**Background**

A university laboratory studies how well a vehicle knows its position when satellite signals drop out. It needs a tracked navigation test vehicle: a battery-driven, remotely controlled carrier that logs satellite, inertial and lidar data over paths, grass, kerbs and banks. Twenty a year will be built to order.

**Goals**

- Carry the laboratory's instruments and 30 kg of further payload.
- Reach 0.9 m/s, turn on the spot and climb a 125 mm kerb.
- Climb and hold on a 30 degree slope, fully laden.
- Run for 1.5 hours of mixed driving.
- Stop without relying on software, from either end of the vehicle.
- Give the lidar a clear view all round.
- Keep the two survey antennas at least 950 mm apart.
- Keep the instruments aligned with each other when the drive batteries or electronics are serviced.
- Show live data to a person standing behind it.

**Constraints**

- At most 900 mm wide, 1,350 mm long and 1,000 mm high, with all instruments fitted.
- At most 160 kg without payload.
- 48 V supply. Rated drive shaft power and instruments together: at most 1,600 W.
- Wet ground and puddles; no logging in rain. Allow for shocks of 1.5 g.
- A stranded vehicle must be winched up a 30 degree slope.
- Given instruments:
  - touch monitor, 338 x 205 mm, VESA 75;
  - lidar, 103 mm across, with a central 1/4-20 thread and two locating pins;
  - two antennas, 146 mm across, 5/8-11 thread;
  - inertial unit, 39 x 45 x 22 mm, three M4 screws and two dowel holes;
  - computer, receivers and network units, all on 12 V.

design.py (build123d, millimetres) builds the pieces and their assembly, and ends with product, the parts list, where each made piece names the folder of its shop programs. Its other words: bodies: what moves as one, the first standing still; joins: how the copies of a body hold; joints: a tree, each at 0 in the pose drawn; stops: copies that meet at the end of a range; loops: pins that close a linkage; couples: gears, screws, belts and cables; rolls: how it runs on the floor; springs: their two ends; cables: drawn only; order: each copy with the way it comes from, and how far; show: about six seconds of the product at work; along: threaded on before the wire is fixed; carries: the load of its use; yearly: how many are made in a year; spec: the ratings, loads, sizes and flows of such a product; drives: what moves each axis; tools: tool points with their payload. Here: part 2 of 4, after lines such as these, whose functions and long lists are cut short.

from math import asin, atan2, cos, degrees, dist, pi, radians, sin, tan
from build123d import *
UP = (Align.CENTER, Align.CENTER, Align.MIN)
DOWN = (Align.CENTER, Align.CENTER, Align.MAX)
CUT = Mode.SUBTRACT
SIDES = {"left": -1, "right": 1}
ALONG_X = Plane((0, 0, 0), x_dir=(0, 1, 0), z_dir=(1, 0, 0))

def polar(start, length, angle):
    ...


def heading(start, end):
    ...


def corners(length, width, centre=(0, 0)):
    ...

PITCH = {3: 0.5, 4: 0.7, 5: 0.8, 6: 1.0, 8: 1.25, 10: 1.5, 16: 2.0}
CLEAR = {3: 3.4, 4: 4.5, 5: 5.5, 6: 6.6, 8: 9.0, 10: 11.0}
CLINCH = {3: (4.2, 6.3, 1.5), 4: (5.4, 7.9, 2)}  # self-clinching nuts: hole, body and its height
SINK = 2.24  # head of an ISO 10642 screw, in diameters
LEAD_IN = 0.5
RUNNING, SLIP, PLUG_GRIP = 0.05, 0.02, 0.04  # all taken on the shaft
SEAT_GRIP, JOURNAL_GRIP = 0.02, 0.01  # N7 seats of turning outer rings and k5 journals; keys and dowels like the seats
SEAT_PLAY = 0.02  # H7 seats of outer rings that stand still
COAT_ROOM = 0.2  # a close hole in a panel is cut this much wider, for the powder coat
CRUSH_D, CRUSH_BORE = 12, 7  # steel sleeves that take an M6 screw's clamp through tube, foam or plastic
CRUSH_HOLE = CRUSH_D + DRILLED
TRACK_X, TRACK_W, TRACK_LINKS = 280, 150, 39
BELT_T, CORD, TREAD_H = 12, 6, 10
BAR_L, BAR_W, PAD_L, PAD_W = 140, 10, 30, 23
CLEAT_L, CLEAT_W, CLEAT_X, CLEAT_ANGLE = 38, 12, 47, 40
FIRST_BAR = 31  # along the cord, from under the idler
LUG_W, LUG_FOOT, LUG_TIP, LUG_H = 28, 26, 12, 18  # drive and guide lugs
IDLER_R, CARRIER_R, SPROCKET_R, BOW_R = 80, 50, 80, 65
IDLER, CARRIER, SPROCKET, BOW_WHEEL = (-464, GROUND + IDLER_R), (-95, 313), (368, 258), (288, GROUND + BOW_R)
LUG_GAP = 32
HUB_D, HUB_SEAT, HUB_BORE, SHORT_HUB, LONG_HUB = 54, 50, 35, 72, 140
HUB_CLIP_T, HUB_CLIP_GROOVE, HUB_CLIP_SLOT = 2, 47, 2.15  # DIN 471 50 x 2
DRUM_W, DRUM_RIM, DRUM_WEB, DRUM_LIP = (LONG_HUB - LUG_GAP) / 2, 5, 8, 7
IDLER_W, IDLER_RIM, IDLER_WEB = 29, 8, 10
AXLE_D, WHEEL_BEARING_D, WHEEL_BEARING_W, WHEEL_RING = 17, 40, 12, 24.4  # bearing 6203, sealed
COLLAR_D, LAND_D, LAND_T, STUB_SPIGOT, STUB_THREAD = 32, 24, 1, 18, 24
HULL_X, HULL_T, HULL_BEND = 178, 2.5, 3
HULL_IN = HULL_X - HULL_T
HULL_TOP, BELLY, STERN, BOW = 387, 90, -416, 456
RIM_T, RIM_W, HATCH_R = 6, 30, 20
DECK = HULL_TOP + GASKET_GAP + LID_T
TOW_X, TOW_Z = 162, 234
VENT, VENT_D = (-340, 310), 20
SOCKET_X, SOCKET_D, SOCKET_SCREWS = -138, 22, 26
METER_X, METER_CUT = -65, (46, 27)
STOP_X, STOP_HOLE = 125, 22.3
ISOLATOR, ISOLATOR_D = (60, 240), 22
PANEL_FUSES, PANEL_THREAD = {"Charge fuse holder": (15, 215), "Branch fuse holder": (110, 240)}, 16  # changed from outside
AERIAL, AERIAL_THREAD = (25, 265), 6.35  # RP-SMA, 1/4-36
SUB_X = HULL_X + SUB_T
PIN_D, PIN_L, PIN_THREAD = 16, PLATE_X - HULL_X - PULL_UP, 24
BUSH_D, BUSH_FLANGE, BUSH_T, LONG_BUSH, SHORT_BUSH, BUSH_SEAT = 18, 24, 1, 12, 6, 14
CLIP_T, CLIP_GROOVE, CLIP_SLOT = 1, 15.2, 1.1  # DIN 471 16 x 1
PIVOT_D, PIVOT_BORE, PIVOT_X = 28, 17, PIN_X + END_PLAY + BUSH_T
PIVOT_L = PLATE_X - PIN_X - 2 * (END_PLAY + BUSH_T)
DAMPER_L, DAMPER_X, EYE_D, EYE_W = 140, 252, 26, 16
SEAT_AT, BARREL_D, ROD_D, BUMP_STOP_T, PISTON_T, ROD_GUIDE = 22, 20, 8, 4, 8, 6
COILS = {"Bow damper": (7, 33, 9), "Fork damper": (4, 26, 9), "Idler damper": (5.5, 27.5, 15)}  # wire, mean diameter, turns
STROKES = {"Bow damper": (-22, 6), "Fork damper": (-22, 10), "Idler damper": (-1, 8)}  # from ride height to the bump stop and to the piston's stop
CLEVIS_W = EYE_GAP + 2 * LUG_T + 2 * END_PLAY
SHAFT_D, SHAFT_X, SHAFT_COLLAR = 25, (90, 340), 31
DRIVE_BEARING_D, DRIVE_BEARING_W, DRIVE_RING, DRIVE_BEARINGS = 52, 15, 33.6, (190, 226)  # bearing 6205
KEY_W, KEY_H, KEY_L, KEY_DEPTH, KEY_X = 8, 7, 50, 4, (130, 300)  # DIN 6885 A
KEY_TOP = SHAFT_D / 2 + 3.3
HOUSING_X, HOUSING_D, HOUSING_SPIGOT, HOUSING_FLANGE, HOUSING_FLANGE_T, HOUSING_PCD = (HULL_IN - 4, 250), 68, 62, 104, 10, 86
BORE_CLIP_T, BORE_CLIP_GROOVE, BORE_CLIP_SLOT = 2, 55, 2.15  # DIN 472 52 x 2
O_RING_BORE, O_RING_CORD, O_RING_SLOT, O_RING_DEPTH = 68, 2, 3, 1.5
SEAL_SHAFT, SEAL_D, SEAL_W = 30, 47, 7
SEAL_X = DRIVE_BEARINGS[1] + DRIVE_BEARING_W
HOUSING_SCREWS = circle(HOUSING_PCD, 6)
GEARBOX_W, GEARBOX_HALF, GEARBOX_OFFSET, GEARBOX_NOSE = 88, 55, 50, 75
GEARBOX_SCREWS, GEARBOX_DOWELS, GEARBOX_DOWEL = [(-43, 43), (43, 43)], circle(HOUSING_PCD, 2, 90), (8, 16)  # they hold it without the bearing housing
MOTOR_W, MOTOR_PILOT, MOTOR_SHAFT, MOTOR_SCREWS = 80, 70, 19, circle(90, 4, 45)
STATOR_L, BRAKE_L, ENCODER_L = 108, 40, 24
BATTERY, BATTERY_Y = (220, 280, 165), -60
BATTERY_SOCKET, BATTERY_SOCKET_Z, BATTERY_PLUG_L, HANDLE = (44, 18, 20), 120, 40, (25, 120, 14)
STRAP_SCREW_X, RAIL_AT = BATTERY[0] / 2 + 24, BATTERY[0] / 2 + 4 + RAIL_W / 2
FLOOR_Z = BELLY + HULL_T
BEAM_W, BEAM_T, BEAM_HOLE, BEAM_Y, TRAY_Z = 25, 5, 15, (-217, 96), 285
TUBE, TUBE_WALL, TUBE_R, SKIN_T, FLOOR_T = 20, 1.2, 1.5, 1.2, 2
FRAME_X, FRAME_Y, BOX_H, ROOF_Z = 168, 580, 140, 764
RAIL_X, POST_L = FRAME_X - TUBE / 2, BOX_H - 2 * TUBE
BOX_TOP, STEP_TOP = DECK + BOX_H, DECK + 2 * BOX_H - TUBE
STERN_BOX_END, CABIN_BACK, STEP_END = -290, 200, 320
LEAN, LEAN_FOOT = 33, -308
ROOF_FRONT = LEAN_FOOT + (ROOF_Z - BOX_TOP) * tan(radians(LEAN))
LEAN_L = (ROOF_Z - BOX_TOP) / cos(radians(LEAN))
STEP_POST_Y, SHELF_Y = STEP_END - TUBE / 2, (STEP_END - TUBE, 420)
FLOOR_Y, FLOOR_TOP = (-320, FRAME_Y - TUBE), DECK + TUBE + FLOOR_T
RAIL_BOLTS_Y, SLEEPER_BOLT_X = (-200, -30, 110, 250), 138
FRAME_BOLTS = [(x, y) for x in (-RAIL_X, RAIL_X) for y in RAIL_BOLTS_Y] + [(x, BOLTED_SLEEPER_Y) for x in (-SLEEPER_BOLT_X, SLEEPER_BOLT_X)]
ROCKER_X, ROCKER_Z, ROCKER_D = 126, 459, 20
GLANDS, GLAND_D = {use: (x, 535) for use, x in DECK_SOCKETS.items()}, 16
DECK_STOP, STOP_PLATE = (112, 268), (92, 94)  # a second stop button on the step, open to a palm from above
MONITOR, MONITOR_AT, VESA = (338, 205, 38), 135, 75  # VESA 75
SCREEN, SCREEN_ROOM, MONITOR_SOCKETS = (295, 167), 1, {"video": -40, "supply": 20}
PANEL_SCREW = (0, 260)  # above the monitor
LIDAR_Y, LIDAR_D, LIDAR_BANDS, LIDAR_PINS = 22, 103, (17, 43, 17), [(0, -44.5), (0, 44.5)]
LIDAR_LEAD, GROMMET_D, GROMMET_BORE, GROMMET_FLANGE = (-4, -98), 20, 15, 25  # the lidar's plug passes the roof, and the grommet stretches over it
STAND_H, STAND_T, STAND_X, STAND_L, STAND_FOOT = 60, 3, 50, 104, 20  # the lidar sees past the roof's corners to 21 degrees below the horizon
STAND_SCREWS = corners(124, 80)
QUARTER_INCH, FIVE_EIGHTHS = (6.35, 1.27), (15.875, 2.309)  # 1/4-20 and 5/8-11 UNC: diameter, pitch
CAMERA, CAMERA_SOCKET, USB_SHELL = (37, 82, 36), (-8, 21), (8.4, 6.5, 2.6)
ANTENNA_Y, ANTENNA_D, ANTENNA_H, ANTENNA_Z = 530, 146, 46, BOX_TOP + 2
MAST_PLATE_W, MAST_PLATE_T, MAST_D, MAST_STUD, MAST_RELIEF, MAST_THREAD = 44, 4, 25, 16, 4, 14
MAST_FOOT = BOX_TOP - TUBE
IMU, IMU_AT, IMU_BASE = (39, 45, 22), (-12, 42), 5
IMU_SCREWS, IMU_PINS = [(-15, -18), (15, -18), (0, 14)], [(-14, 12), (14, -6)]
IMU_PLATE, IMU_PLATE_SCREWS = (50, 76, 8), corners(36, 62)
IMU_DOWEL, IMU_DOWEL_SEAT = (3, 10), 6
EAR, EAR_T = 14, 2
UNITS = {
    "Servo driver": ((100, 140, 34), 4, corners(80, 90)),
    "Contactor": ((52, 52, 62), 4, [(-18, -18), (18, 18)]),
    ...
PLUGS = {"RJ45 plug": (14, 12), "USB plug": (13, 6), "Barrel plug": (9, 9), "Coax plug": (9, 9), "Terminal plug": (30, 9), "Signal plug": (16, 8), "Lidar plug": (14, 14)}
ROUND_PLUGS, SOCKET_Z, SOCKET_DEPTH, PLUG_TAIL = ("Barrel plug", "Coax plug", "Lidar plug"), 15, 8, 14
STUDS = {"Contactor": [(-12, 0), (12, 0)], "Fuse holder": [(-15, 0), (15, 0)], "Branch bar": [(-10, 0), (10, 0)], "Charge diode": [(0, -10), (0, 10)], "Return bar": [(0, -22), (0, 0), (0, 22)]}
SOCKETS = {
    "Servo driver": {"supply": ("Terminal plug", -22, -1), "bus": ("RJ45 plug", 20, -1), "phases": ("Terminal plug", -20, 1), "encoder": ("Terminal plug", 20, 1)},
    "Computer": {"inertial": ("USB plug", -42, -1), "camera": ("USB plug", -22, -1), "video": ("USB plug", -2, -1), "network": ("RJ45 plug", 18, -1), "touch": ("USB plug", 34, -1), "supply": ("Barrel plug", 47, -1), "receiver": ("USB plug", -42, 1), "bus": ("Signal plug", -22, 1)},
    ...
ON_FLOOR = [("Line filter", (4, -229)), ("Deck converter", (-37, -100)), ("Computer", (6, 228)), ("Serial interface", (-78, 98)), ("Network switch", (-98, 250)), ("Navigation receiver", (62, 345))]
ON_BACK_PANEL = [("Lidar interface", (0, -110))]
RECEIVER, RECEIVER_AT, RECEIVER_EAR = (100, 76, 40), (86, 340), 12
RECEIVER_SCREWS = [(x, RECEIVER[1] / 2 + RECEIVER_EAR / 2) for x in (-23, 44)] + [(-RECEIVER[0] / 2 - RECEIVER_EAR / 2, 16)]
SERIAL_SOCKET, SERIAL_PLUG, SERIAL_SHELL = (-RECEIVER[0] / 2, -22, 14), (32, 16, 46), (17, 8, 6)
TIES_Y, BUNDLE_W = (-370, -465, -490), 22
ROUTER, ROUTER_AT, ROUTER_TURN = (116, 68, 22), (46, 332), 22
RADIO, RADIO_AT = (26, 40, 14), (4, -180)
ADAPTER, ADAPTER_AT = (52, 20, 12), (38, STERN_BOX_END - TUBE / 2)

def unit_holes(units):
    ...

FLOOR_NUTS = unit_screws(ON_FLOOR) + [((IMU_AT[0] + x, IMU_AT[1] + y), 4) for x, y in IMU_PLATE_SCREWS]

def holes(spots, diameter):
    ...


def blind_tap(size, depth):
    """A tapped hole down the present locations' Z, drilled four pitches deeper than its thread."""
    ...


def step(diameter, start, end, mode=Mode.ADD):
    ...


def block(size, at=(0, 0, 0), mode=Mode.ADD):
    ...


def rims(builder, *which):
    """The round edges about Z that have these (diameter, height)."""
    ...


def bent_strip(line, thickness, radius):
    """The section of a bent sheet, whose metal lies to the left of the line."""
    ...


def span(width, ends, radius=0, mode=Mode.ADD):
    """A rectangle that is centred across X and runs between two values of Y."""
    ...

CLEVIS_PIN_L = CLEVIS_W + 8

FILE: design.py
def make_drive_shaft():
    """Z is measured from the inboard end; the keyways face +X."""
    length, journals = SHAFT_X[1] - SHAFT_X[0], (DRIVE_BEARINGS[0] - SHAFT_X[0], SEAL_X - SHAFT_X[0])
    with BuildPart() as shaft:
        step(SHAFT_D - SLIP, 0, length)
        step(SHAFT_D + JOURNAL_GRIP, *journals)
        step(SHAFT_COLLAR, DRIVE_BEARINGS[0] + DRIVE_BEARING_W - SHAFT_X[0], DRIVE_BEARINGS[1] - SHAFT_X[0])
        chamfer(rims(shaft, (SHAFT_D, 0), (SHAFT_D, length)), 1)
        with Locations((0, 0, length)):
            blind_tap(10, STUB_THREAD)
        with BuildSketch(Plane.YZ.offset(SHAFT_D / 2 - KEY_DEPTH)):
            with Locations(*[(0, x - SHAFT_X[0]) for x in KEY_X]):
                SlotOverall(KEY_L, KEY_W - SEAT_GRIP, rotation=90)
        extrude(amount=KEY_H, mode=CUT)
    return shaft.part


def make_bearing_housing():
    """Z is measured from the subframe's outboard face. The bearings, tight on their shaft, slide in by hand between shoulder and circlip."""
    start, end, shoulder = HOUSING_X[0] - SUB_X, HOUSING_X[1] - SUB_X, SEAL_X - SUB_X
    clip = DRIVE_BEARINGS[0] - SUB_X
    with BuildPart() as housing:
        step(HOUSING_SPIGOT - RUNNING, start, 0)
        step(HOUSING_FLANGE, 0, HOUSING_FLANGE_T)
        step(O_RING_BORE + 2 * O_RING_SLOT, 0, O_RING_DEPTH, CUT)
        step(O_RING_BORE, 0, O_RING_DEPTH)
        step(HOUSING_D, 0, end)
        step(DRIVE_BEARING_D + SEAT_PLAY, start, shoulder, CUT)
        step(SEAL_D, shoulder, end, CUT)
        step(BORE_CLIP_GROOVE, clip - BORE_CLIP_SLOT, clip, CUT)
        chamfer(rims(housing, (HOUSING_SPIGOT, start), (DRIVE_BEARING_D, start), (SEAL_D, end), (HOUSING_D, end)), LEAD_IN)
        with Locations(*HOUSING_SCREWS):
            Hole(CLEAR[8] / 2)
    return housing.part


# ---------------------------------------------------------------- upper frame

# Frame tubes: length along the middle, mitre at the start and at the end, and the places of bolt holes
TUBES = {
    "Bottom rail": (2 * FRAME_Y, 0, 0, RAIL_BOLTS_Y),
    "Cross tube": (2 * RAIL_X - TUBE, 0, 0, ()),
    "Bolted cross tube": (2 * RAIL_X - TUBE, 0, 0, (-SLEEPER_BOLT_X, SLEEPER_BOLT_X)),
    "Short post": (POST_L, 0, 0, ()),
    "Step post": (STEP_TOP - DECK - 2 * TUBE, 0, 0, ()),
    "Cabin post": (ROOF_Z - STEP_TOP - TUBE, 0, 0, ()),
    "End rail": (2 * RAIL_X, 45, -45, ()),
    "Stern box rail": (FRAME_Y - TUBE / 2 + STERN_BOX_END, 45, 0, ()),
    "Bow box rail": (FRAME_Y - TUBE / 2 - STEP_END, 45, 0, ()),
    "Step rail": (STEP_POST_Y - CABIN_BACK + TUBE, 45, 0, ()),
    "Leaning post": (LEAN_L - TUBE / cos(radians(LEAN)), -LEAN, -LEAN, ()),
    "Roof rail": (CABIN_BACK - ROOF_FRONT + TUBE / 2 * tan(radians(LEAN)), LEAN, 0, ()),
}


def frame_tube(name):
    """Along X and centred; a mitre moves the cut along X by its tangent times Y."""
    length, start, end, bolts = TUBES[name]
    with BuildPart() as tube:
        with BuildSketch(Plane.YZ):
            RectangleRounded(TUBE, TUBE, TUBE_R)
            RectangleRounded(TUBE - 2 * TUBE_WALL, TUBE - 2 * TUBE_WALL, TUBE_R - TUBE_WALL, mode=CUT)
        extrude(amount=length / 2 + TUBE, both=True)
        for way, mitre in ((-1, start), (1, end)):
            split(bisect_by=Plane((way * length / 2, 0, 0), z_dir=(way, -way * tan(radians(mitre)), 0)), keep=Keep.BOTTOM)
        if bolts:
            with Locations(*[(x, 0) for x in bolts]):
                Hole(CRUSH_HOLE / 2)
    return tube.part


def make_bottom_rail():
    return frame_tube("Bottom rail")


def make_cross_tube():
    return frame_tube("Cross tube")


def make_bolted_cross_tube():
    return frame_tube("Bolted cross tube")


def make_short_post():
    return frame_tube("Short post")


def make_step_post():
    return frame_tube("Step post")


def make_cabin_post():
    return frame_tube("Cabin post")


def make_end_rail():
    return frame_tube("End rail")


def make_stern_box_rail():
    return frame_tube("Stern box rail")


def make_bow_box_rail():
    return frame_tube("Bow box rail")


def make_step_rail():
    return frame_tube("Step rail")


def make_leaning_post():
    return frame_tube("Leaning post")


def make_roof_rail():
    return frame_tube("Roof rail")


def panel(width, ends, cuts=()):
    with BuildPart() as sheet:
        with BuildSketch():
            span(width, ends)
            for spot, diameter in cuts:
                holes([spot], diameter)
        extrude(amount=SKIN_T)
    return sheet.part


def make_stern_panel():
    return panel(2 * FRAME_X, (DECK, BOX_TOP), [((x, ROCKER_Z), ROCKER_D + COAT_ROOM) for x in (-ROCKER_X, ROCKER_X)])


def make_bow_panel():
    return panel(2 * FRAME_X, (DECK, BOX_TOP))


def make_back_panel():
    return panel(TUBES["Cabin post"][0], (TUBE / 2 - RAIL_X, RAIL_X - TUBE / 2), unit_holes(ON_BACK_PANEL))


def make_monitor_panel():
    return panel(2 * FRAME_X, (0, LEAN_L), [(PANEL_SCREW, CLEAR[3]), *((spot, CLEAR[4]) for spot in corners(VESA, VESA, (0, MONITOR_AT)))])


def make_roof():
    screws = [((x, LIDAR_Y + y), CLEAR[4]) for x, y in STAND_SCREWS]
    return panel(2 * FRAME_X, (ROOF_FRONT, CABIN_BACK), [(LIDAR_LEAD, GROMMET_D + COAT_ROOM), *screws])


STAND_LINE = [(-STAND_X - STAND_FOOT, 0), (-STAND_X, 0), (-STAND_X, STAND_H - STAND_T), (STAND_X, STAND_H - STAND_T), (STAND_X, 0), (STAND_X + STAND_FOOT, 0)]


def make_lidar_stand():
    """Open fore and aft, so that a key reaches the lidar's screw."""
    section = bent_strip(STAND_LINE, STAND_T, STAND_T)
    with BuildPart() as stand:
        extrude(Plane.XZ * section, amount=STAND_L / 2, both=True)
        Hole(7 / 2)
        with Locations(*LIDAR_PINS):
            Hole(4.2 / 2)
        with Locations(*STAND_SCREWS):
            Hole(CLEAR[4] / 2)
    return stand.part


def make_floor():
    with BuildPart() as floor:
        with BuildSketch():
            span(2 * FRAME_X, FLOOR_Y)
            for x in (-RAIL_X, RAIL_X):
                with Locations((x, STEP_POST_Y)):
                    Rectangle(TUBE + 1, TUBE + 1, mode=CUT)
                with Locations((x, STERN_BOX_END + 0.5)):
                    Rectangle(TUBE + 1, 2 * TUBE, align=(Align.CENTER, Align.MAX), mode=CUT)
            holes(FRAME_BOLTS, CRUSH_BORE)
            holes(GLANDS.values(), GLAND_D + 0.3)
            for spot, thread in FLOOR_NUTS:
                holes([spot], CLINCH[thread][0])
        extrude(amount=FLOOR_T)
    return floor.part


SHELF_SCREWS = [(RECEIVER_AT[0] + x, RECEIVER_AT[1] + y) for x, y in RECEIVER_SCREWS]


def make_shelf():
    with BuildPart() as shelf:
        with BuildSketch():
            span(2 * RAIL_X - TUBE - 1, SHELF_Y, 2)
            holes(SHELF_SCREWS, CLEAR[4])
        extrude(amount=FLOOR_T)
    return shelf.part


def make_stop_plate():
    """It lies across the right corner of the step."""
    with BuildPart() as plate:
        with BuildSketch():
            with Locations((FRAME_X - TUBE / 4, STEP_END - TUBE / 4)):
                RectangleRounded(*STOP_PLATE, 4, align=Align.MAX)
            holes([DECK_STOP], STOP_HOLE)
        extrude(amount=FLOOR_T)
    return plate.part


def make_antenna_bracket():
    with BuildPart() as bracket:
        with BuildSketch():
            Circle(MAST_PLATE_W / 2)
            span(MAST_PLATE_W, (0, FRAME_Y - ANTENNA_Y - 4))
            holes([(0, 0)], CLEAR[8])
        extrude(amount=MAST_PLATE_T)
    return bracket.part


MAST_H = ANTENNA_Z - MAST_FOOT


def make_antenna_post():
    """The stud is 5/8-11 UNC, the thread of survey antennas."""
    with BuildPart() as post:
        step(MAST_D, 0, MAST_H)
        step(FIVE_EIGHTHS[0] - 3, MAST_H, MAST_H + MAST_RELIEF)
        step(FIVE_EIGHTHS[0], MAST_H + MAST_RELIEF, MAST_H + MAST_STUD)
        chamfer(rims(post, (FIVE_EIGHTHS[0], MAST_H + MAST_STUD)), 1.5)
        chamfer(rims(post, (MAST_D, 0)), LEAD_IN)
        with Locations(Rot(180, 0, 0)):
            blind_tap(8, MAST_THREAD)
    return post.part


def make_inertial_plate():
    with BuildPart() as plate:
        with BuildSketch():
            RectangleRounded(*IMU_PLATE[:2], 4)
            holes(IMU_PLATE_SCREWS, CLEAR[4])
            holes(IMU_SCREWS, 4)
            holes(IMU_PINS, IMU_DOWEL[0] - SEAT_GRIP)
        extrude(amount=IMU_PLATE[2])
    return plate.part


# ---------------------------------------------------------------- bought: track, drives, dampers

BELT_WHEELS = [(IDLER, IDLER_R), (BOW_WHEEL, BOW_R), (SPROCKET, SPROCKET_R), (CARRIER, CARRIER_R)]


def belt_runs():
    """For each wheel: the outward angle of the straight that leaves it, that straight's length, and the wrap on the next wheel."""
    pairs = list(zip(BELT_WHEELS, BELT_WHEELS[1:] + BELT_WHEELS[:1]))
    leans = [asin((r1 - r0) / dist(c0, c1)) for (c0, r0), (c1, r1) in pairs]
    outward = [heading(a[0], b[0]) - 90 - degrees(lean) for (a, b), lean in zip(pairs, leans)]
    return [(a, b, out, dist(a[0], b[0]) * cos(lean), (after - out) % 360) for (a, b), lean, out, after in zip(pairs, leans, outward, outward[1:] + outward[:1])]


LINK = sum(length + radians(wrap) * (wheel[1] + CORD) for _, wheel, _, length, wrap in belt_runs()) / TRACK_LINKS


def on_belt(run):
    """The point of the belt's inner face at that length of cord, its outward angle, and the wheel that it lies on."""
    run %= LINK * TRACK_LINKS
    for (start, start_r), (centre, radius), out, length, wrap in belt_runs():
        if run < length:
            return polar(polar(start, start_r, out), run, out + 90), out, None
        turn = degrees((run - length) / (radius + CORD))
        if turn <= wrap:
            return polar(centre, radius, out + turn), out + turn, centre
        run -= length + radians(wrap) * (radius + CORD)


LUGS = [on_belt(FIRST_BAR + k * LINK) for k in range(TRACK_LINKS)]
SPROCKET_TURN = [out for _, out, wheel in LUGS if wheel == SPROCKET][0]


def belt_outline(offset):
    with BuildSketch() as outline:
        with BuildLine():
            for (start, start_r), (centre, radius), out, _, wrap in belt_runs():
                Line(polar(start, start_r + offset, out), polar(centre, radius + offset, out))
                ThreePointArc(*[polar(centre, radius + offset, out + part * wrap) for part in (0, 0.5, 1)])
        make_face()
    return outline.sketch


def make_track():
    """Lies in XY, with Z across its width."""
    root = Plane.YZ.offset(BELT_T - 4)
    with BuildPart() as bar:
        with BuildSketch(root):
            Rectangle(BAR_W, BAR_L)
            Rectangle(PAD_W, PAD_L)
        extrude(amount=TREAD_H + 4)
    with BuildPart() as lug:
        with BuildSketch():
            Polygon((2, -LUG_FOOT / 2), (2, LUG_FOOT / 2), (-LUG_H, LUG_TIP / 2), (-LUG_H, -LUG_TIP / 2), align=None)
        extrude(amount=LUG_W / 2, both=True)
    with BuildPart() as cleats:
        with BuildSketch(root):
            for way in (-1, 1):
                with Locations(Location((0, way * CLEAT_X), way * CLEAT_ANGLE)):
                    RectangleRounded(CLEAT_L, CLEAT_W, 4)
        extrude(amount=TREAD_H + 3)
    outside, inside = belt_outline(BELT_T), belt_outline(0)
    between = [on_belt(FIRST_BAR + (k + 0.5) * LINK) for k in range(TRACK_LINKS)]
    with BuildPart() as track:
        extrude(outside - inside, amount=TRACK_W / 2, both=True)
        for feature, spots in ((bar, LUGS), (lug, LUGS), (cleats, between)):
            with Locations(*[Location(spot, out) for spot, out, _ in spots]):
                add(feature.part)
    return track.part


def make_gearbox_case():
    """Z is the output's axis, from the face on the hull's side; the input lies toward +Y of it and enters from -X."""
    middle = Plane((0, GEARBOX_OFFSET, -GEARBOX_W / 2), x_dir=(0, 1, 0), z_dir=(-1, 0, 0))
    with BuildPart() as case:
        with BuildSketch():
            span(2 * GEARBOX_HALF, (-GEARBOX_HALF, GEARBOX_OFFSET + 32), 16)
        extrude(amount=-GEARBOX_W)
        with Locations(middle):
            step(60, 0, GEARBOX_NOSE)
            block((MOTOR_W, MOTOR_W, 12), (0, 0, GEARBOX_NOSE - 12))
            step(MOTOR_PILOT, GEARBOX_NOSE - 4, GEARBOX_NOSE, CUT)
            step(30.1, -45, GEARBOX_NOSE, CUT)
            step(42.1, 45, 57, CUT)
            with Locations(*[(*spot, GEARBOX_NOSE) for spot in MOTOR_SCREWS]):
                Cylinder(6 / 2, 12, align=DOWN, mode=CUT)
        step(40.1, -GEARBOX_W, 0, CUT)
        step(72, -GEARBOX_W / 2 - 13, -GEARBOX_W / 2 + 13, CUT)
        for face in (Pos(0, 0, 0), Pos(0, 0, -GEARBOX_W) * Rot(0, 180, 0)):
            with Locations(face):
                step(HOUSING_SPIGOT, -5, 0, CUT)
            with Locations(*[face * Pos(*spot) for spot in HOUSING_SCREWS + GEARBOX_SCREWS]):
                Cylinder(8 / 2, 16, align=DOWN, mode=CUT)
            with Locations(*[face * Pos(*spot) for spot in GEARBOX_DOWELS]):
                Cylinder((GEARBOX_DOWEL[0] + SLIP) / 2, 10, align=DOWN, mode=CUT)
        chamfer(rims(case, (HOUSING_SPIGOT, 0), (HOUSING_SPIGOT, -GEARBOX_W)), 1)
    return case.part


def make_gearbox_output():
    half = GEARBOX_W / 2 - 6
    with BuildPart() as output:
        step(40, -half, half)
        step(68, -12.8, 12.8)
        step(SHAFT_D, -half, half, CUT)
        block((KEY_TOP, KEY_W + RUNNING, 2 * half), (KEY_TOP / 2, 0, -half), CUT)  # D10 keyway
        for mouth in (output.faces().sort_by(Axis.Z)[k] for k in (0, -1)):
            chamfer(mouth.inner_wires()[0].edges(), 1)
    return output.part


def make_gearbox_input():
    with BuildPart() as pinion:
        step(30, -44.8, GEARBOX_NOSE - 5)
        step(42, 45.1, 56.9)  # its own bearing
        step(MOTOR_SHAFT, GEARBOX_NOSE - 38, GEARBOX_NOSE, CUT)
        block((12.3, 6, 38), (12.3 / 2, 0, GEARBOX_NOSE - 38), CUT)
    return pinion.part


def make_motor_stator():
    """The flange's face lies on z = 0 and the body stands on it."""
    with BuildPart() as stator:
        with BuildSketch():
            Rectangle(MOTOR_W, MOTOR_W)
            with PolarLocations(50, 4, 45):
                Rectangle(26, 26, rotation=45, mode=CUT)
        extrude(amount=STATOR_L)
        with BuildSketch():
            RectangleRounded(MOTOR_W, MOTOR_W, 6)
            holes(MOTOR_SCREWS, CLEAR[6])
        extrude(amount=8)
        step(MOTOR_PILOT - RUNNING, -3, 0)
        block((14, 26, 26), (MOTOR_W / 2 + 7, 0, STATOR_L - 32))  # socket for the phases and the brake
        step(20.1, -3, STATOR_L, CUT)
        step(45, 16, STATOR_L - 16, CUT)
    return stator.part


def make_motor_brake():
    with BuildPart() as brake:
        step(MOTOR_W - 6, STATOR_L, STATOR_L + BRAKE_L)
        step(20.1, STATOR_L, STATOR_L + BRAKE_L, CUT)
        step(56, STATOR_L + 8, STATOR_L + 14, CUT)
    return brake.part


def make_motor_encoder():
    start = STATOR_L + BRAKE_L
    with BuildPart() as encoder:
        step(MOTOR_W - 14, start, start + ENCODER_L)
        fillet(encoder.edges().group_by(Axis.Z)[-1], 3)
        block((14, 18, 16), (MOTOR_W / 2 - 2, 0, start + 2))  # socket for Hall sensors and encoder
        step(44, start, start + ENCODER_L - 6, CUT)
    return encoder.part


def make_motor_rotor():
    disc = STATOR_L + BRAKE_L + 8
    with BuildPart() as rotor:
        step(MOTOR_SHAFT, -35, 0)
        block((6, 6, 24), (9, 0, -32))  # key
        step(20, -3, disc)
        step(44, 16.2, STATOR_L - 16.2)
        step(54, STATOR_L + 8.3, STATOR_L + 13.7)  # brake disc
        step(40, disc, disc + 1.5)  # code disc
    return rotor.part


def barrel_end(kind):
    return DAMPER_L - SEAT_AT - BUMP_STOP_T + STROKES[kind][0]


def seat_diameter(kind):
    return sum(COILS[kind][:2]) + 1


def damper_barrel(kind):
    end = barrel_end(kind)
    with BuildPart() as barrel:
        Cylinder(EYE_D / 2, EYE_W)
        with Locations(ALONG_X):
            step(14, 0, SEAT_AT)
            step(seat_diameter(kind), SEAT_AT - 3, SEAT_AT)
            step(BARREL_D, SEAT_AT, end)
            step(15.1, SEAT_AT + 4, end - ROD_GUIDE, CUT)
            step(ROD_D + 0.1, SEAT_AT + 4, end, CUT)
        Hole(PIN_D / 2)
    return barrel.part


def damper_rod(kind):
    piston = barrel_end(kind) - ROD_GUIDE - STROKES[kind][1]
    with BuildPart() as rod:
        with Locations((DAMPER_L, 0)):
            Cylinder(EYE_D / 2, EYE_W)
        with Locations(ALONG_X):
            step(14, DAMPER_L - SEAT_AT, DAMPER_L)
            step(seat_diameter(kind), DAMPER_L - SEAT_AT, DAMPER_L - SEAT_AT + 3)
            step(ROD_D, piston, DAMPER_L - SEAT_AT)
            step(15, piston - PISTON_T, piston)
        with Locations((DAMPER_L, 0)):
            Hole(PIN_D / 2)
    return rod.part


def make_damper_bump_stop():
    with BuildPart() as stop:
        with Locations(ALONG_X):
            step(BARREL_D - 1, DAMPER_L - SEAT_AT - BUMP_STOP_T, DAMPER_L - SEAT_AT)
            step(ROD_D, 0, DAMPER_L, CUT)
    return stop.part


def damper_spring(kind):
    """Along Z from its seat, at its fitted length, with ground ends."""
    (wire, diameter, turns), length = COILS[kind], DAMPER_L - 2 * SEAT_AT
    with BuildPart() as spring:
        with BuildLine():
            coil = Helix(length / turns, length, diameter / 2)
        with BuildSketch(Plane(coil @ 0, z_dir=coil % 0)):
            Circle(wire / 2)
        sweep(is_frenet=True)
        step(2 * diameter, 0, length, Mode.INTERSECT)
    return spring.part


# ---------------------------------------------------------------- bought: instruments and electrics


def socket_mouth(name, use):
    """In the unit's own coordinates, with Z pointing out."""
    _, x, face = SOCKETS[name][use]
    length = UNITS[name][0][1] if name in UNITS else RECEIVER[1]
    return Location(Plane((x, face * length / 2, SOCKET_Z), x_dir=(1, 0, 0), z_dir=(0, face, 0)))


def cut_sockets(name):
    for use, (kind, _, _) in SOCKETS.get(name, {}).items():
        with Locations(socket_mouth(name, use)):
            if kind in ROUND_PLUGS:
                step(PLUGS[kind][0], -SOCKET_DEPTH, 0, CUT)
            else:
                Box(*PLUGS[kind], SOCKET_DEPTH, align=DOWN, mode=CUT)


def plug(kind):
    width, height = PLUGS[kind]
    with BuildPart() as body:
        if kind in ROUND_PLUGS:
            step(width + PLUG_GRIP, -SOCKET_DEPTH, 0)
            step(width + 2, 0, PLUG_TAIL)
        else:
            Box(width + PLUG_GRIP, height + PLUG_GRIP, SOCKET_DEPTH, align=DOWN)
            Box(width + 2, height + 2, PLUG_TAIL, align=UP)
        chamfer(body.edges().group_by(Axis.Z)[-1], 1.5)
    return body.part

def boxed(name, radius=3):
    size, thread, spots = UNITS[name]
    with BuildPart() as box:
        with BuildSketch():
            RectangleRounded(*size[:2], radius)
        extrude(amount=size[2])
        if name in dict(ON_FLOOR):
            with BuildSketch():
                with Locations(*spots):
                    RectangleRounded(EAR, EAR, 1)
                holes(spots, CLEAR[thread])
            extrude(amount=EAR_T)
        else:
            with Locations(*spots):
                Cylinder(thread / 2, 8, align=UP, mode=CUT)
        cut_sockets(name)
    return box.part


def finned(name, count, depth):
    """A housing with cooling ribs along X."""
    (width, length, height), blank = UNITS[name][0], boxed(name)
    with BuildPart() as box:
        add(blank)
        with Locations((0, 0, height)), GridLocations(0, (length - 10) / count, 1, count):
            Box(width, (length - 10) / count / 2, depth, align=DOWN, mode=CUT)
    return box.part


def make_computer():
    """Its cooling ribs run fore and aft."""
    (width, length, height), blank = UNITS["Computer"][0], boxed("Computer")
    with BuildPart() as computer:
        add(blank)
        with Locations((0, 0, height)), GridLocations(7, 0, 14, 1):
            Box(3.5, length, 3, align=DOWN, mode=CUT)
    return computer.part


def make_line_filter():
    (width, length, height), blank = UNITS["Line filter"][0], boxed("Line filter")
    with BuildPart() as case:
        add(blank)
        with Locations(Plane.XZ.offset(length / 2) * Pos(0, height / 2)), GridLocations(width / 2, 0, 2, 1):
            Cylinder(4, 2, align=DOWN, mode=CUT)  # the cover's sunk screws
    return case.part


def make_video_adapter():
    with BuildPart() as adapter:
        Box(*ADAPTER, align=DOWN)
        fillet(adapter.edges().filter_by(Axis.X), 3)
    return adapter.part


SERIAL_MOUTH = Location(Plane(SERIAL_SOCKET, x_dir=(0, 1, 0), z_dir=(-1, 0, 0)))


def make_reference_receiver():
    with BuildPart() as receiver:
        with BuildSketch():
            RectangleRounded(*RECEIVER[:2], 3)
        extrude(amount=RECEIVER[2])
        with BuildSketch():
            with Locations(*RECEIVER_SCREWS):
                RectangleRounded(RECEIVER_EAR, RECEIVER_EAR, 0.5)
            holes(RECEIVER_SCREWS, CLEAR[4])
        extrude(amount=3)
        cut_sockets("Reference receiver")
        with Locations(SERIAL_MOUTH):
            Box(*SERIAL_SHELL, align=DOWN, mode=CUT)
    return receiver.part


def studded(name):
    """A moulded housing with its terminal studs on top."""
    height, blank = UNITS[name][0][2], boxed(name, 5)
    with BuildPart() as box:
        add(blank)
        with Locations(*[(*spot, height) for spot in STUDS[name]]):
            Cylinder(6, 3, align=UP)
            Cylinder(3, 10, align=UP)
    return box.part


def make_deck_converter():
    (width, length, height), blank = UNITS["Deck converter"][0], boxed("Deck converter", 1)
    with BuildPart() as converter:
        add(blank)
        block((width - 10, 30, height), (0, -length / 2, 16), CUT)
        with Locations((0, 8 - length / 2, 16)), GridLocations(9.5, 0, 7, 1):
            Cylinder(3.2, 4, align=UP)  # terminal screws
        with Locations((0, 8, height)), HexLocations(4.6, 10, 14):
            Cylinder(2.6, 2, align=DOWN, mode=CUT)  # perforated cover
        with Locations(Plane.YZ.offset(-width / 2) * Pos(0, height * 0.7)), GridLocations(9, 0, 14, 1):
            Box(4, 12, 2, align=UP, mode=CUT)
    return converter.part


def make_router():
    with BuildPart() as router:
        with BuildSketch():
            RectangleRounded(*ROUTER[:2], 4)
        extrude(amount=ROUTER[2])
        fillet(router.edges().group_by(Axis.Z)[-1], 1.5)
        step(40, ROUTER[2] - 0.6, ROUTER[2], CUT)
    return router.part


def make_radio_receiver():
    with BuildPart() as radio:
        block(RADIO)
        block((RADIO[0] - 4, 10, 6), (0, RADIO[1] / 2, RADIO[2] - 6), CUT)
    return radio.part


def make_lever_connector():
    with BuildPart() as connector:
        block((26, 40, 14))
        with Locations((0, 0, 14)), GridLocations(5, 20, 5, 2):
            Box(3.8, 16, 3, align=UP)
    return connector.part


def make_screw_terminal():
    with BuildPart() as terminal:
        block((32, 16, 18))
        with Locations((0, 0, 18)), GridLocations(5, 0, 6, 1):
            Cylinder(1.8, 4, align=DOWN, mode=CUT)
    return terminal.part


def make_relay():
    with BuildPart() as relay:
        block((30, 26, 20))
        fillet(relay.edges().group_by(Axis.Z)[-1], 1.5)
    return relay.part


def make_serial_plug():
    """A 9-way D plug; its face lies on z = 0 and its lead leaves along +Z."""
    with BuildPart() as plug:
        block(SERIAL_PLUG)
        chamfer(plug.edges().filter_by(Axis.Y).group_by(Axis.Z)[-1], 5)
        Box(SERIAL_SHELL[0] + PLUG_GRIP, SERIAL_SHELL[1] + PLUG_GRIP, SERIAL_SHELL[2], align=DOWN)
    return plug.part


BATTERY_MOUTH = Location(Plane((0, BATTERY[1] / 2, BATTERY_SOCKET_Z), x_dir=(1, 0, 0), z_dir=(0, 1, 0)))


def make_battery():
    """A webbing handle lies on top, between the straps; the socket faces the bow, where a hand reaches it past the tray."""
    width, length, height = HANDLE
    with BuildPart() as battery:
        block(BATTERY)
        fillet(battery.edges(), 4)
        with BuildSketch(Plane.YZ * Pos(0, BATTERY[2])):
            Trapezoid(length, height, 45, align=(Align.CENTER, Align.MIN))
            Trapezoid(length - 10, height - 3, 45, align=(Align.CENTER, Align.MIN), mode=CUT)
        extrude(amount=width / 2, both=True)
        with Locations(BATTERY_MOUTH):
            Box(*BATTERY_SOCKET, align=DOWN, mode=CUT)
    return battery.part


def make_battery_plug():
    width, height, depth = BATTERY_SOCKET
    with BuildPart() as plug:
        block((width + 3, height + 3, BATTERY_PLUG_L))
        chamfer(plug.edges().group_by(Axis.Z)[-1], 2)
        Box(width + PLUG_GRIP, height + PLUG_GRIP, depth, align=DOWN)
    return plug.part


def make_monitor_case():
    width, height, depth = MONITOR
    with BuildPart() as case:
        with BuildSketch():
            RectangleRounded(width - 16, height - 16, 6)
        extrude(amount=depth)
        with BuildSketch(Plane.XY.offset(depth)):
            RectangleRounded(width, height, 5)
        extrude(amount=-14)
        fillet(case.edges().group_by(Axis.Z)[-1], 1.5)
        block((*(side + 2 * SCREEN_ROOM for side in SCREEN), 2), (0, 0, depth - 2), CUT)
        for x in MONITOR_SOCKETS.values():
            block((14, 8, 8), (x, 4 - height / 2, 6))
        with Locations(*corners(VESA, VESA)):
            Cylinder(4 / 2, 10, align=UP, mode=CUT)
    return case.part


def make_monitor_screen():
    with BuildPart() as screen:
        block((*SCREEN, 1.6), (0, 0, MONITOR[2] - 2))
    return screen.part


def make_lidar_base():
    with BuildPart() as base:
        step(LIDAR_D, 0, LIDAR_BANDS[0])
        chamfer(base.edges().filter_by(GeomType.CIRCLE), 1)
        step(12, 0, sum(LIDAR_BANDS[:2]))
        with Locations(Plane((0, 0, 9), z_dir=(0, -1, 0))):
            step(13, 0, LIDAR_D / 2 + 14)  # strain relief of the lead
        step(QUARTER_INCH[0], 0, 11, CUT)
        with Locations(*LIDAR_PINS):
            Cylinder(4 / 2, 3, align=DOWN)
    return base.part


def make_lidar_window():
    with BuildPart() as window:
        step(LIDAR_D - 4, LIDAR_BANDS[0], sum(LIDAR_BANDS[:2]))
        step(LIDAR_D - 10, 0, sum(LIDAR_BANDS), CUT)
    return window.part


def make_lidar_cap():
    with BuildPart() as cap:
        step(LIDAR_D, sum(LIDAR_BANDS[:2]), sum(LIDAR_BANDS))
        fillet(cap.edges().group_by(Axis.Z)[-1], 3)
    return cap.part


def make_lidar_head():
    low, high = LIDAR_BANDS[0] + 0.2, sum(LIDAR_BANDS[:2]) - 0.2
    with BuildPart() as head:
        step(LIDAR_D - 18, low, high)
        step(12.1, low, high, CUT)
        with Locations(Plane((0, 0, (low + high) / 2), z_dir=(0, 1, 0))), GridLocations(0, 34, 1, 2):
            step(26, 30, LIDAR_D, CUT)  # lenses of the lasers and the detectors
    return head.part


def make_camera():
    width, length, height = CAMERA
    with BuildPart() as camera:
        with BuildSketch():
            RectangleRounded(width, length, 5)
        extrude(amount=height)
        fillet(camera.edges().group_by(Axis.Z)[-1], 1.5)
        block((16, 30, 1), (0, -8, height - 1), CUT)
        block((12, 10, 1), (0, 27, height - 1), CUT)
        block((6, 20, 11), (-width / 2, 18, 4), CUT)
        block((8, 14, 14), (-width / 2, -20, 0))
        with Locations((CAMERA_SOCKET[0], length / 2, CAMERA_SOCKET[1])):
            Box(*USB_SHELL, align=(Align.CENTER, Align.MAX, Align.CENTER), mode=CUT)
    return camera.part


def make_camera_plug():
    """Its face lies on y = 0."""
    with BuildPart() as plug:
        Box(20, 22, 14, align=(Align.CENTER, Align.MIN, Align.CENTER))
        fillet(plug.edges(), 3)
        Box(USB_SHELL[0] + PLUG_GRIP, USB_SHELL[1], USB_SHELL[2] + PLUG_GRIP, align=(Align.CENTER, Align.MAX, Align.CENTER))
    return plug.part


def make_antenna():
    with BuildPart() as antenna:
        with BuildSketch(Plane.XZ) as section:
            with BuildLine():
                radome = TangentArc((0, ANTENNA_H), (ANTENNA_D / 2 - 1, ANTENNA_H - 4), tangent=(1, 0))
                Polyline(radome @ 0, (0, 0), (17, 0), (20, 10), (ANTENNA_D / 2 - 8, 19), (ANTENNA_D / 2, 22), radome @ 1)
            make_face()
            fillet(section.vertices().sort_by_distance((ANTENNA_D / 2, 0, ANTENNA_H))[0], 5)
        revolve(axis=Axis.Z)
        step(FIVE_EIGHTHS[0], 0, MAST_STUD + 3, CUT)
        with Locations((34, 0)):
            step(11, 1, 16)  # TNC socket
    return antenna.part


def make_inertial_base():
    with BuildPart() as base:
        with BuildSketch():
            RectangleRounded(*IMU[:2], 4)
            holes(IMU_SCREWS, CLEAR[4] - 0.2)
            holes(IMU_PINS, IMU_DOWEL[0] + SLIP)
        extrude(amount=IMU_BASE)
    return base.part


def make_inertial_case():
    width, length, height = IMU
    with BuildPart() as case:
        with BuildSketch(Plane.XY.offset(IMU_BASE)):
            RectangleRounded(width, length, 4)
            holes(IMU_SCREWS[2:], 8.5)
            with Locations(*[(x * 1.1, y * 1.1) for x, y in IMU_SCREWS[:2]]):
                RectangleRounded(12, 13, 4, mode=CUT)
        extrude(amount=height - IMU_BASE)
        block((16, 6, 5), (0, -length / 2, IMU_BASE + 4), CUT)  # 15-way miniature D socket
    return case.part


def make_cable_tie():
    """Round a frame tube at the origin and the bundle beside it."""
    with BuildPart() as tie:
        with BuildSketch():
            with Locations((-BUNDLE_W / 2, 0)):
                RectangleRounded(TUBE + BUNDLE_W + 2, TUBE + 2, TUBE_R + 1)
                RectangleRounded(TUBE + BUNDLE_W, TUBE, TUBE_R, mode=CUT)
            with Locations((-TUBE / 2, TUBE / 2 + 2.5)):
                Rectangle(6, 4)
        extrude(amount=2.4, both=True)
    return tie.part


def make_tie_base():
    with BuildPart() as base:
        block((TUBE - 2 * TUBE_R, 25, 2))
        block((10, 10, 6))
        block((10, 5, 2), (0, 0, 2), CUT)
    return base.part


def make_rocker_switch():
    with BuildPart() as switch:
        step(23, 0, 2)
        step(ROCKER_D, -14, 0)
        with Locations((0, 0, -SKIN_T - 3)):
            Cone(ROCKER_D / 2, ROCKER_D / 2 + 0.4, 3, align=UP)  # snap ribs
        with Locations(Location((0, 0, 2), (10, 0, 0))):
            Cylinder(8.3, 5)
        with Locations((0, 0, -14)), GridLocations(0, 7, 1, 2):
            Box(4.8, 0.8, 8, align=DOWN)
    return switch.part


def make_stop_body():
    with BuildPart() as body:
        step(29.5, 0, 11)
        fillet(body.edges().group_by(Axis.Z)[-1], 1.2)
        step(22, -13, 0)
        step(18, 11, 20)
    return body.part


def make_stop_head():
    with BuildPart() as head:
        step(40, 20, 39)
        fillet(head.edges().group_by(Axis.Z)[-1], 9.5)
    return head.part


def make_stop_contacts():
    with BuildPart() as contacts:
        block((29.5, 29.5, 6), (0, 0, -19))
        with GridLocations(10, 0, 2, 1):
            block((9.7, 38, 28), (0, 0, -47))
    return contacts.part


def ring_nut(thread, flats, height):
    with BuildPart() as nut:
        with BuildSketch():
            RegularPolygon(flats / 2, 6, major_radius=False)
            holes([(0, 0)], thread)
        extrude(amount=height)
    return nut.part


def make_isolator():
    with BuildPart() as isolator:
        step(44, -HULL_T - 40, -HULL_T)
        step(ISOLATOR_D, -HULL_T, 14)
        block((20, 6, 22), (0, 0, 14))  # key
        with GridLocations(0, 24, 1, 2):
            step(8, -HULL_T - 56, -HULL_T - 40)
    return isolator.part


def make_panel_fuse_holder():
    with BuildPart() as holder:
        step(21, 0, 16)  # sealed screw cap
        fillet(holder.edges().group_by(Axis.Z)[-1], 2)
        step(PANEL_THREAD, -14, 0)
        step(13, -38, -14)
        with Locations((0, 0, -38)), GridLocations(0, 8, 1, 2):
            Box(6.3, 0.8, 8, align=DOWN)
    return holder.part


def make_aerial():
    """An elbowed whip on its bulkhead socket; the whip points along X."""
    with BuildPart() as aerial:
        step(AERIAL_THREAD, -10, 0)
        step(11, 0, 28)
        with Locations(Plane((0, 0, 22), z_dir=(1, 0, 0))):
            Cone(4.5, 3.5, 75, align=UP)
    return aerial.part


def make_deck_socket():
    with BuildPart() as socket:
        step(20, 0, 4)
        step(12, 4, 14)
        step(PANEL_THREAD, -10, 0)
        step(12, -15, -10)
    return socket.part


def make_brake_inlet():
    """Drawn with its screw cap on."""
    with BuildPart() as inlet:
        step(20, 0, 4)
        step(18, 4, 17)
        step(PANEL_THREAD, -10, 0)
        step(12, -15, -10)
    return inlet.part


def make_deck_plug():
    """It screws on to the socket's nose, and its lead leaves along +Z."""
    with BuildPart() as plug:
        step(15, 5, 19)
        step(13, 19, 44)
        chamfer(plug.edges().group_by(Axis.Z)[-1], 2)
        step(12, 5, 14, CUT)
    return plug.part


def make_voltmeter():
    with BuildPart() as meter:
        block((METER_CUT[0] + 4, METER_CUT[1] + 4, 2.5))
        block((*METER_CUT, 20), (0, 0, -20))
        block((METER_CUT[0] + 0.8, 8, 3), (0, 0, -HULL_T - 3))  # snap ribs
        block((36, 16, 1), (0, 0, 1.5), CUT)
    return meter.part


def make_voltmeter_display():
    with BuildPart() as display:
        block((36, 16, 0.8), (0, 0, 1.5))
    return display.part


def make_charging_socket():
    with BuildPart() as socket:
        with BuildSketch():
            RectangleRounded(SOCKET_SCREWS + 9, SOCKET_SCREWS + 9, 4)
            holes(corners(SOCKET_SCREWS, SOCKET_SCREWS), CLEAR[3])
        extrude(amount=2.5)
        step(SOCKET_D, -20, 0)
        step(25, 0, 13)  # screw cap
        fillet(socket.edges().group_by(Axis.Z)[-1], 2)
    return socket.part


def make_vent_plug():
    with BuildPart() as vent:
        step(34, 0, 13)
        fillet(vent.edges().group_by(Axis.Z)[-1], 3)
        step(VENT_D, -10, 0)
    return vent.part


def make_cable_gland():
    with BuildPart() as gland:
        with BuildSketch():
            RegularPolygon(19 / 2, 6, major_radius=False)
        extrude(amount=15)
        step(18, 15, 23)
        fillet(gland.edges().group_by(Axis.Z)[-1], 3)
        step(GLAND_D, -9, 0)
        Hole(9 / 2)
    return gland.part


def make_grommet():
    with BuildPart() as grommet:
        step(GROMMET_FLANGE, -SKIN_T - 2, 2)
        fillet(grommet.edges().filter_by(GeomType.CIRCLE), 0.8)
        step(GROMMET_FLANGE + 1, -SKIN_T, 0, CUT)
        step(GROMMET_D, -SKIN_T, 0)
        Hole(GROMMET_BORE / 2)
    return grommet.part


# ---------------------------------------------------------------- bought: machine elements

FLATS = {3: 5.5, 4: 7, 5: 8, 6: 10, 8: 13, 10: 16, 16: 24}


def shank(size, length):
    step(size, PITCH.get(size, 1) / 2 - length, 0)
    with Locations((0, 0, -length)):
        Cone(size / 2 - PITCH.get(size, 1) / 2, size / 2, PITCH.get(size, 1) / 2, align=UP)


def key_socket(flats, top, depth):
    with BuildSketch(Plane.XY.offset(top)) as hexagon:
        RegularPolygon(flats / 2, 6, major_radius=False)
    extrude(hexagon.sketch, amount=-depth, mode=CUT)


def hex_bolt(size, length):
    with BuildPart() as bolt:
        with BuildSketch():
            RegularPolygon(FLATS[size] / 2, 6, major_radius=False)
        extrude(amount={6: 4, 8: 5.3, 10: 6.4}[size])
        shank(size, length)
    return bolt.part


def cap_screw(size, length):
    head, key = {3: (5.5, 2.5), 4: (7, 3), 5: (8.5, 4), 6: (10, 5), 8: (13, 6), 10: (16, 8), QUARTER_INCH[0]: (9.5, 4.76)}[size]
    with BuildPart() as screw:
        step(head, 0, size)
        chamfer(screw.edges().group_by(Axis.Z)[-1], size / 10)
        shank(size, length)
        key_socket(key, size, size * 0.55)
    return screw.part


def button_screw(size, length):
    head, key = {3: (5.7, 2), 4: (7.6, 2.5), 5: (9.5, 3), 6: (10.5, 4)}[size]
    height = 0.55 * size
    with BuildPart() as screw:
        step(head, 0, height)
        fillet(screw.edges().group_by(Axis.Z)[-1], 0.8 * height)
        shank(size, length)
        key_socket(key, height, 0.6 * height)
    return screw.part


def sunk_screw(size, length):
    with BuildPart() as screw:
        Cone(size / 2, SINK * size / 2, (SINK - 1) * size / 2, align=DOWN)
        shank(size, length)
        key_socket(5, 0, 3)
    return screw.part


def washer(bore, outside, thickness):
    with BuildPart() as ring:
        step(outside, 0, thickness)
        step(bore, 0, thickness, CUT)
    return ring.part


def lock_nut(size, height, insert):
    body = ring_nut(size, FLATS[size], height)
    with BuildPart() as nut:
        add(body)
        step(0.94 * FLATS[size], height, height + insert)
        Hole(size / 2)
    return nut.part


def clinch_nut(size):
    hole, body, height = CLINCH[size]
    with BuildPart() as nut:
        step(body, 0, height)
        step(hole, -0.9, 0)
        Hole(size / 2)
    return nut.part


def dowel(diameter, length):
    with BuildPart() as pin:
        step(diameter, 0, length)
        chamfer(pin.edges().filter_by(GeomType.CIRCLE), diameter / 10)
    return pin.part


def diamond_pin(diameter, length, seat, head, land):
    """A round shank as long as its seat, and a head that is relieved to two lands, which face along X."""
    with BuildPart() as pin:
        step(diameter, 0, seat)
        step(head, seat, length)
        chamfer(rims(pin, (diameter, 0), (head, length)), diameter / 10)
        with BuildSketch(Plane.XY.offset(seat)):
            Circle(diameter)
            with PolarLocations(0, 2):
                Polygon((0, -head / 3), (head / 2, -land / 2), (head / 2, land / 2), (0, head / 3), align=None, mode=CUT)
        extrude(amount=length - seat, mode=CUT)
    return pin.part


def make_eye_bolt():
    with BuildPart() as bolt:
        shank(10, 17)
        step(25, 0, 3.6)
        with Locations((0, 0, 3.6)):
            Cone(12.25, 2.8, 4.4, align=UP)
        with Locations(Location((0, 0, 22.5), (90, 0, 0))):
            Torus(17.5, 5)
    return bolt.part


def make_key():
    with BuildPart() as key:
        with BuildSketch():
            SlotOverall(KEY_L, KEY_W)
        extrude(amount=KEY_H)
    return key.part


def flanged_bush(length):
    """The flange's underside lies on z = 0."""
    with BuildPart() as bush:
        step(BUSH_FLANGE, 0, BUSH_T)
        step(BUSH_D, BUSH_T - length, 0)
        Hole(PIN_D / 2)
    return bush.part


def make_shaft_circlip():
    with BuildPart() as ring:
        with BuildSketch():
            with Locations((0, 0.4)):
                Circle(CLIP_GROOVE / 2 + 1.8)
            with Locations((-3.4, -9), (3.4, -9)):
                Circle(1.8)
            holes([(0, 0)], CLIP_GROOVE)
            holes([(-3.4, -9), (3.4, -9)], 1.7)
            Rectangle(3.3, PIN_D, align=(Align.CENTER, Align.MAX), mode=CUT)
        extrude(amount=CLIP_T)
    return ring.part


def make_hub_circlip():
    with BuildPart() as ring:
        with BuildSketch():
            with Locations((0, 1)):
                Circle(HUB_CLIP_GROOVE / 2 + 4.1)
            with Locations((-5.7, -26.6), (5.7, -26.6)):
                RectangleRounded(5.1, 6.4, 0.8)
            holes([(0, 0)], HUB_CLIP_GROOVE)
            holes([(-5.7, -27.3), (5.7, -27.3)], 2.5)
            Rectangle(6.4, HUB_CLIP_GROOVE, align=(Align.CENTER, Align.MAX), mode=CUT)
        extrude(amount=HUB_CLIP_T)
    return ring.part


def make_bore_circlip():
    with BuildPart() as ring:
        with BuildSketch():
            Circle(BORE_CLIP_GROOVE / 2)
            holes([(0, -0.9)], BORE_CLIP_GROOVE - 7.6)
            with Locations((-7, -23), (7, -23)):
                Circle(3.2)
            holes([(-7, -23), (7, -23)], 2.5)
            Rectangle(7.6, BORE_CLIP_GROOVE, align=(Align.CENTER, Align.MAX), mode=CUT)
        extrude(amount=BORE_CLIP_T)
    return ring.part


def make_shaft_seal():
    """The air side lies on z = 0."""
    inner, outer = SEAL_SHAFT / 2, SEAL_D / 2
    with BuildPart() as seal:
        with BuildSketch(Plane.XZ):
            Polygon((inner + 1.5, 0), (outer - 0.6, 0), (outer, 0.7), (outer, SEAL_W - 0.7), (outer - 0.6, SEAL_W), (outer - 2.3, SEAL_W), (outer - 2.3, 2), (inner + 2.5, 2), (inner + 2.5, 6.5), (inner + 1.5, 6.5), (inner, 5), (inner + 1.4, 2), (inner, 0.5), align=None)
        revolve(axis=Axis.Z)
    return seal.part


def make_o_ring():
    with BuildPart() as ring:
        Torus((O_RING_BORE + O_RING_CORD) / 2, O_RING_CORD / 2)
    return ring.part


# ---------------------------------------------------------------- putting it together

# Every screw in a tapped hole gets medium thread adhesive, which also seals the threads that pass through the hull; it is not listed as a join
places, bodies = {}, {"hull": []}
joins, order, joints, couples, loops, springs, stops, drives = ([] for _ in range(8))
ABOVE, BELOW, AHEAD, ASTERN, ACROSS = (0, 0, 1), (0, 0, -1), (0, 1, 0), (0, -1, 0), (1, 0, 0)
FLIP = Rot(180, 0, 0)


def point(x, spot):
    return [x, *spot]


def abeam(side, x, spot, turn=0, inward=False):
    """A place in the running gear with Z outboard (or inward) and X at that angle in the side view."""
    return Location(Plane(point(side * x, spot), x_dir=(0, *polar((0, 0), 1, turn)), z_dir=(-side if inward else side, 0, 0)))


def upright(side, x, thickness, spot=(0, 0), turn=0):
    """The place of a flat plate that is the same on both sides, from x outboard."""
    return abeam(1, x if side > 0 else -x - thickness, spot, turn)


def along(origin, x_dir, y_dir):
    return Location(Plane(origin, x_dir=x_dir, z_dir=Vector(x_dir).cross(Vector(y_dir))))


def axis_of(place):
    return tuple(round(v, 6) for v in Plane(place).z_dir)


def copy(piece, place, body="hull"):
    places.setdefault(piece, []).append(place)
    name = f"{piece}-{len(places[piece])}"
    bodies.setdefault(body, []).append(name)
    return name


def go(steps, names, way, travel, then=()):
    """Read outward from its place: that far along the way, then any further moves."""
    route = {"path": [tuple(Vector(way) * travel), *then]} if then else {"from": way, "travel": travel}
    steps.append({"put": list(names), **(route if steps else {})})


def join(name, **others):
    joins.extend([name, other, kind] for kind, names in others.items() for other in names)


def put(steps, piece, place, way=None, travel=40, body="hull", then=(), **joined):
    """One copy, which comes from that way, or down its own Z."""
    name = copy(piece, place, body)
    go(steps, [name], way or axis_of(place), travel, then)
    join(name, **joined)
    return name


def put_all(steps, piece, spots, travel=45, body="hull", then=()):
    names = [copy(piece, place, body) for place in spots]
    go(steps, names, axis_of(spots[0]), travel, then)
    return names


def put_inside(piece, place, way=None, travel=40, level=205):
    """One copy that comes down through the hatch of the empty hull."""
    way = way or axis_of(place)
    free = place.position + Vector(way) * travel
    put(order, piece, place, way, travel, then=[tuple(Vector(0, -160, level) - free), (0, 0, 260)])


def put_group(steps, name, inner, way=None, travel=0, path=None):
    steps.append({"group": name, "steps": inner})
    steps.append({"put": ["@" + name], **({"path": path} if path else {"from": way, "travel": travel})})


def hinge(name, on, at, axis=ACROSS, **more):
    joints.append({"name": name, "type": "hinge", "on": on, "moves": name, "at": at, "axis": axis, **more})


def bolt_down(steps, bolt, washer_name, thickness, place, body="hull"):
    put(steps, washer_name, place, travel=10, body=body)
    return put(steps, bolt, place * Pos(0, 0, thickness), travel=30, body=body)


def circlip(steps, place, pin, way, travel, body="hull"):
    return put(steps, "Shaft circlip", place, way, travel, body, snap=[pin])


def weld_hull():
    """MIG welded; the shell's seams run all round, so that it is tight."""
    shell = put(order, "Hull shell", Pos(0, 0, 0))
    put(order, "Battery cradle", Pos(0, BATTERY_Y, FLOOR_Z), travel=320, weld=[shell])
    for side in SIDES.values():
        put(order, "Battery rail", Pos(side * RAIL_AT, BATTERY_Y, FLOOR_Z) * Rot(0, 0, 90 - side * 90), travel=320, weld=[shell])
    plates = [put(order, "Tow plate", along((side * HULL_IN, STERN + HULL_T, TOW_Z), (-side, 0, 0), (0, 0, side)), (side, 0, 0), 60, weld=[shell]) for side in SIDES.values()]
    walls = [put(order, "Hull side", upright(side, HULL_IN, HULL_T), (side, 0, 0), weld=[shell, plate]) for side, plate in zip(SIDES.values(), plates)]
    for y in BEAM_Y:
        way = 1 if y < 0 else -1
        put(order, "Cross beam", along((0, y - way * BEAM_HOLE, TRAY_Z - BEAM_T), (way, 0, 0), (0, way, 0)) * Pos(0, 0, BEAM_T) * Rot(0, 180, 0), ABOVE, 140, weld=walls)
    put(order, "Hatch rim", Pos(0, 0, HULL_TOP - RIM_T), weld=[shell, *walls])
    return shell, walls


def build_wheel(body, carrier, side, spot, disc, hub="Short hub"):
    """Two discs on a hub, with its bearings and their spacer; gives the steps and the outboard disc."""
    length, spacer, web = (SHORT_HUB, "Short spacer", IDLER_WEB) if hub == "Short hub" else (LONG_HUB, "Long spacer", DRUM_W - DRUM_LIP)
    steps, middle = [], abeam(side, TRACK_X, spot)
    centre = put(steps, hub, middle * Pos(0, 0, -length / 2), body=body)
    for half in (middle * FLIP, middle):
        seat = half * Pos(0, 0, LUG_GAP / 2)
        runner = put(steps, disc, seat, travel=60, body=body, glue=[centre])
        put(steps, "Hub circlip", seat * Pos(0, 0, web), travel=15, body=body, snap=[centre])
        if half is middle:
            put(steps, spacer, middle * Pos(0, 0, WHEEL_BEARING_W - length / 2), travel=length, body=carrier)
        seat = half * Pos(0, 0, length / 2 - WHEEL_BEARING_W)
        rings = copy("Wheel bearing outer ring", seat, body), copy("Wheel bearing inner ring", seat, carrier)
        go(steps, rings, axis_of(half), 20)
        join(rings[0], press=[centre])
    hinge(body, carrier, point(side * TRACK_X, spot))
    return steps, runner


def build_damper(name, kind, side, x, start, end, on, to):
    """A spring-damper from the body 'on' to the body 'to'; gives its copies."""
    turn, (closed, extended) = heading(start, end), STROKES[kind]
    place, way = abeam(side, x, start, turn), (0, *polar((0, 0), 1, turn))
    barrel, rod = f"{name} barrel", f"{name} rod"
    parts = [copy(f"{kind} barrel", place, barrel), copy(f"{kind} rod", place, rod), copy(f"{kind} bump stop", place, rod), copy(f"{kind} spring", place * Location(ALONG_X) * Pos(0, 0, SEAT_AT), rod)]
    hinge(barrel, on, point(side * x, start))
    joints.append({"name": rod, "type": "slide", "on": barrel, "moves": rod, "at": point(side * x, end), "axis": way, "range": [closed, extended]})
    stops.extend({"joint": rod, "at": at, "between": [part, parts[0]]} for at, part in ((closed, parts[2]), (extended, parts[1])))
    loops.append({"between": [rod, to], "at": point(side * x, end), "axis": ACROSS})
    springs.append({"copy": parts[3], "from": [barrel, point(side * x, polar(start, SEAT_AT, turn))], "to": [rod, point(side * x, polar(end, -SEAT_AT, turn))]})
    return parts


def pin_damper(steps, side, spot, parts, arm, way):
    """The rod's eye goes between two lugs, on a pin with a circlip at each end."""
    middle = abeam(side, DAMPER_X, spot)
    go(steps, parts, way, 60)
    pin = put(steps, "Clevis pin", middle * Pos(0, 0, -CLEVIS_PIN_L / 2), travel=CLEVIS_PIN_L, body=arm)
    for end in (middle, middle * FLIP):
        circlip(steps, end * Pos(0, 0, CLEVIS_W / 2), pin, None, 6, arm)


def bush_tube(steps, side, spot, tube, body):
    for x, inward in ((PIVOT_X, True), (PIVOT_X + PIVOT_L, False)):
        put(steps, "Long bush", abeam(side, x, spot, inward=inward), travel=15, body=body, press=[tube])
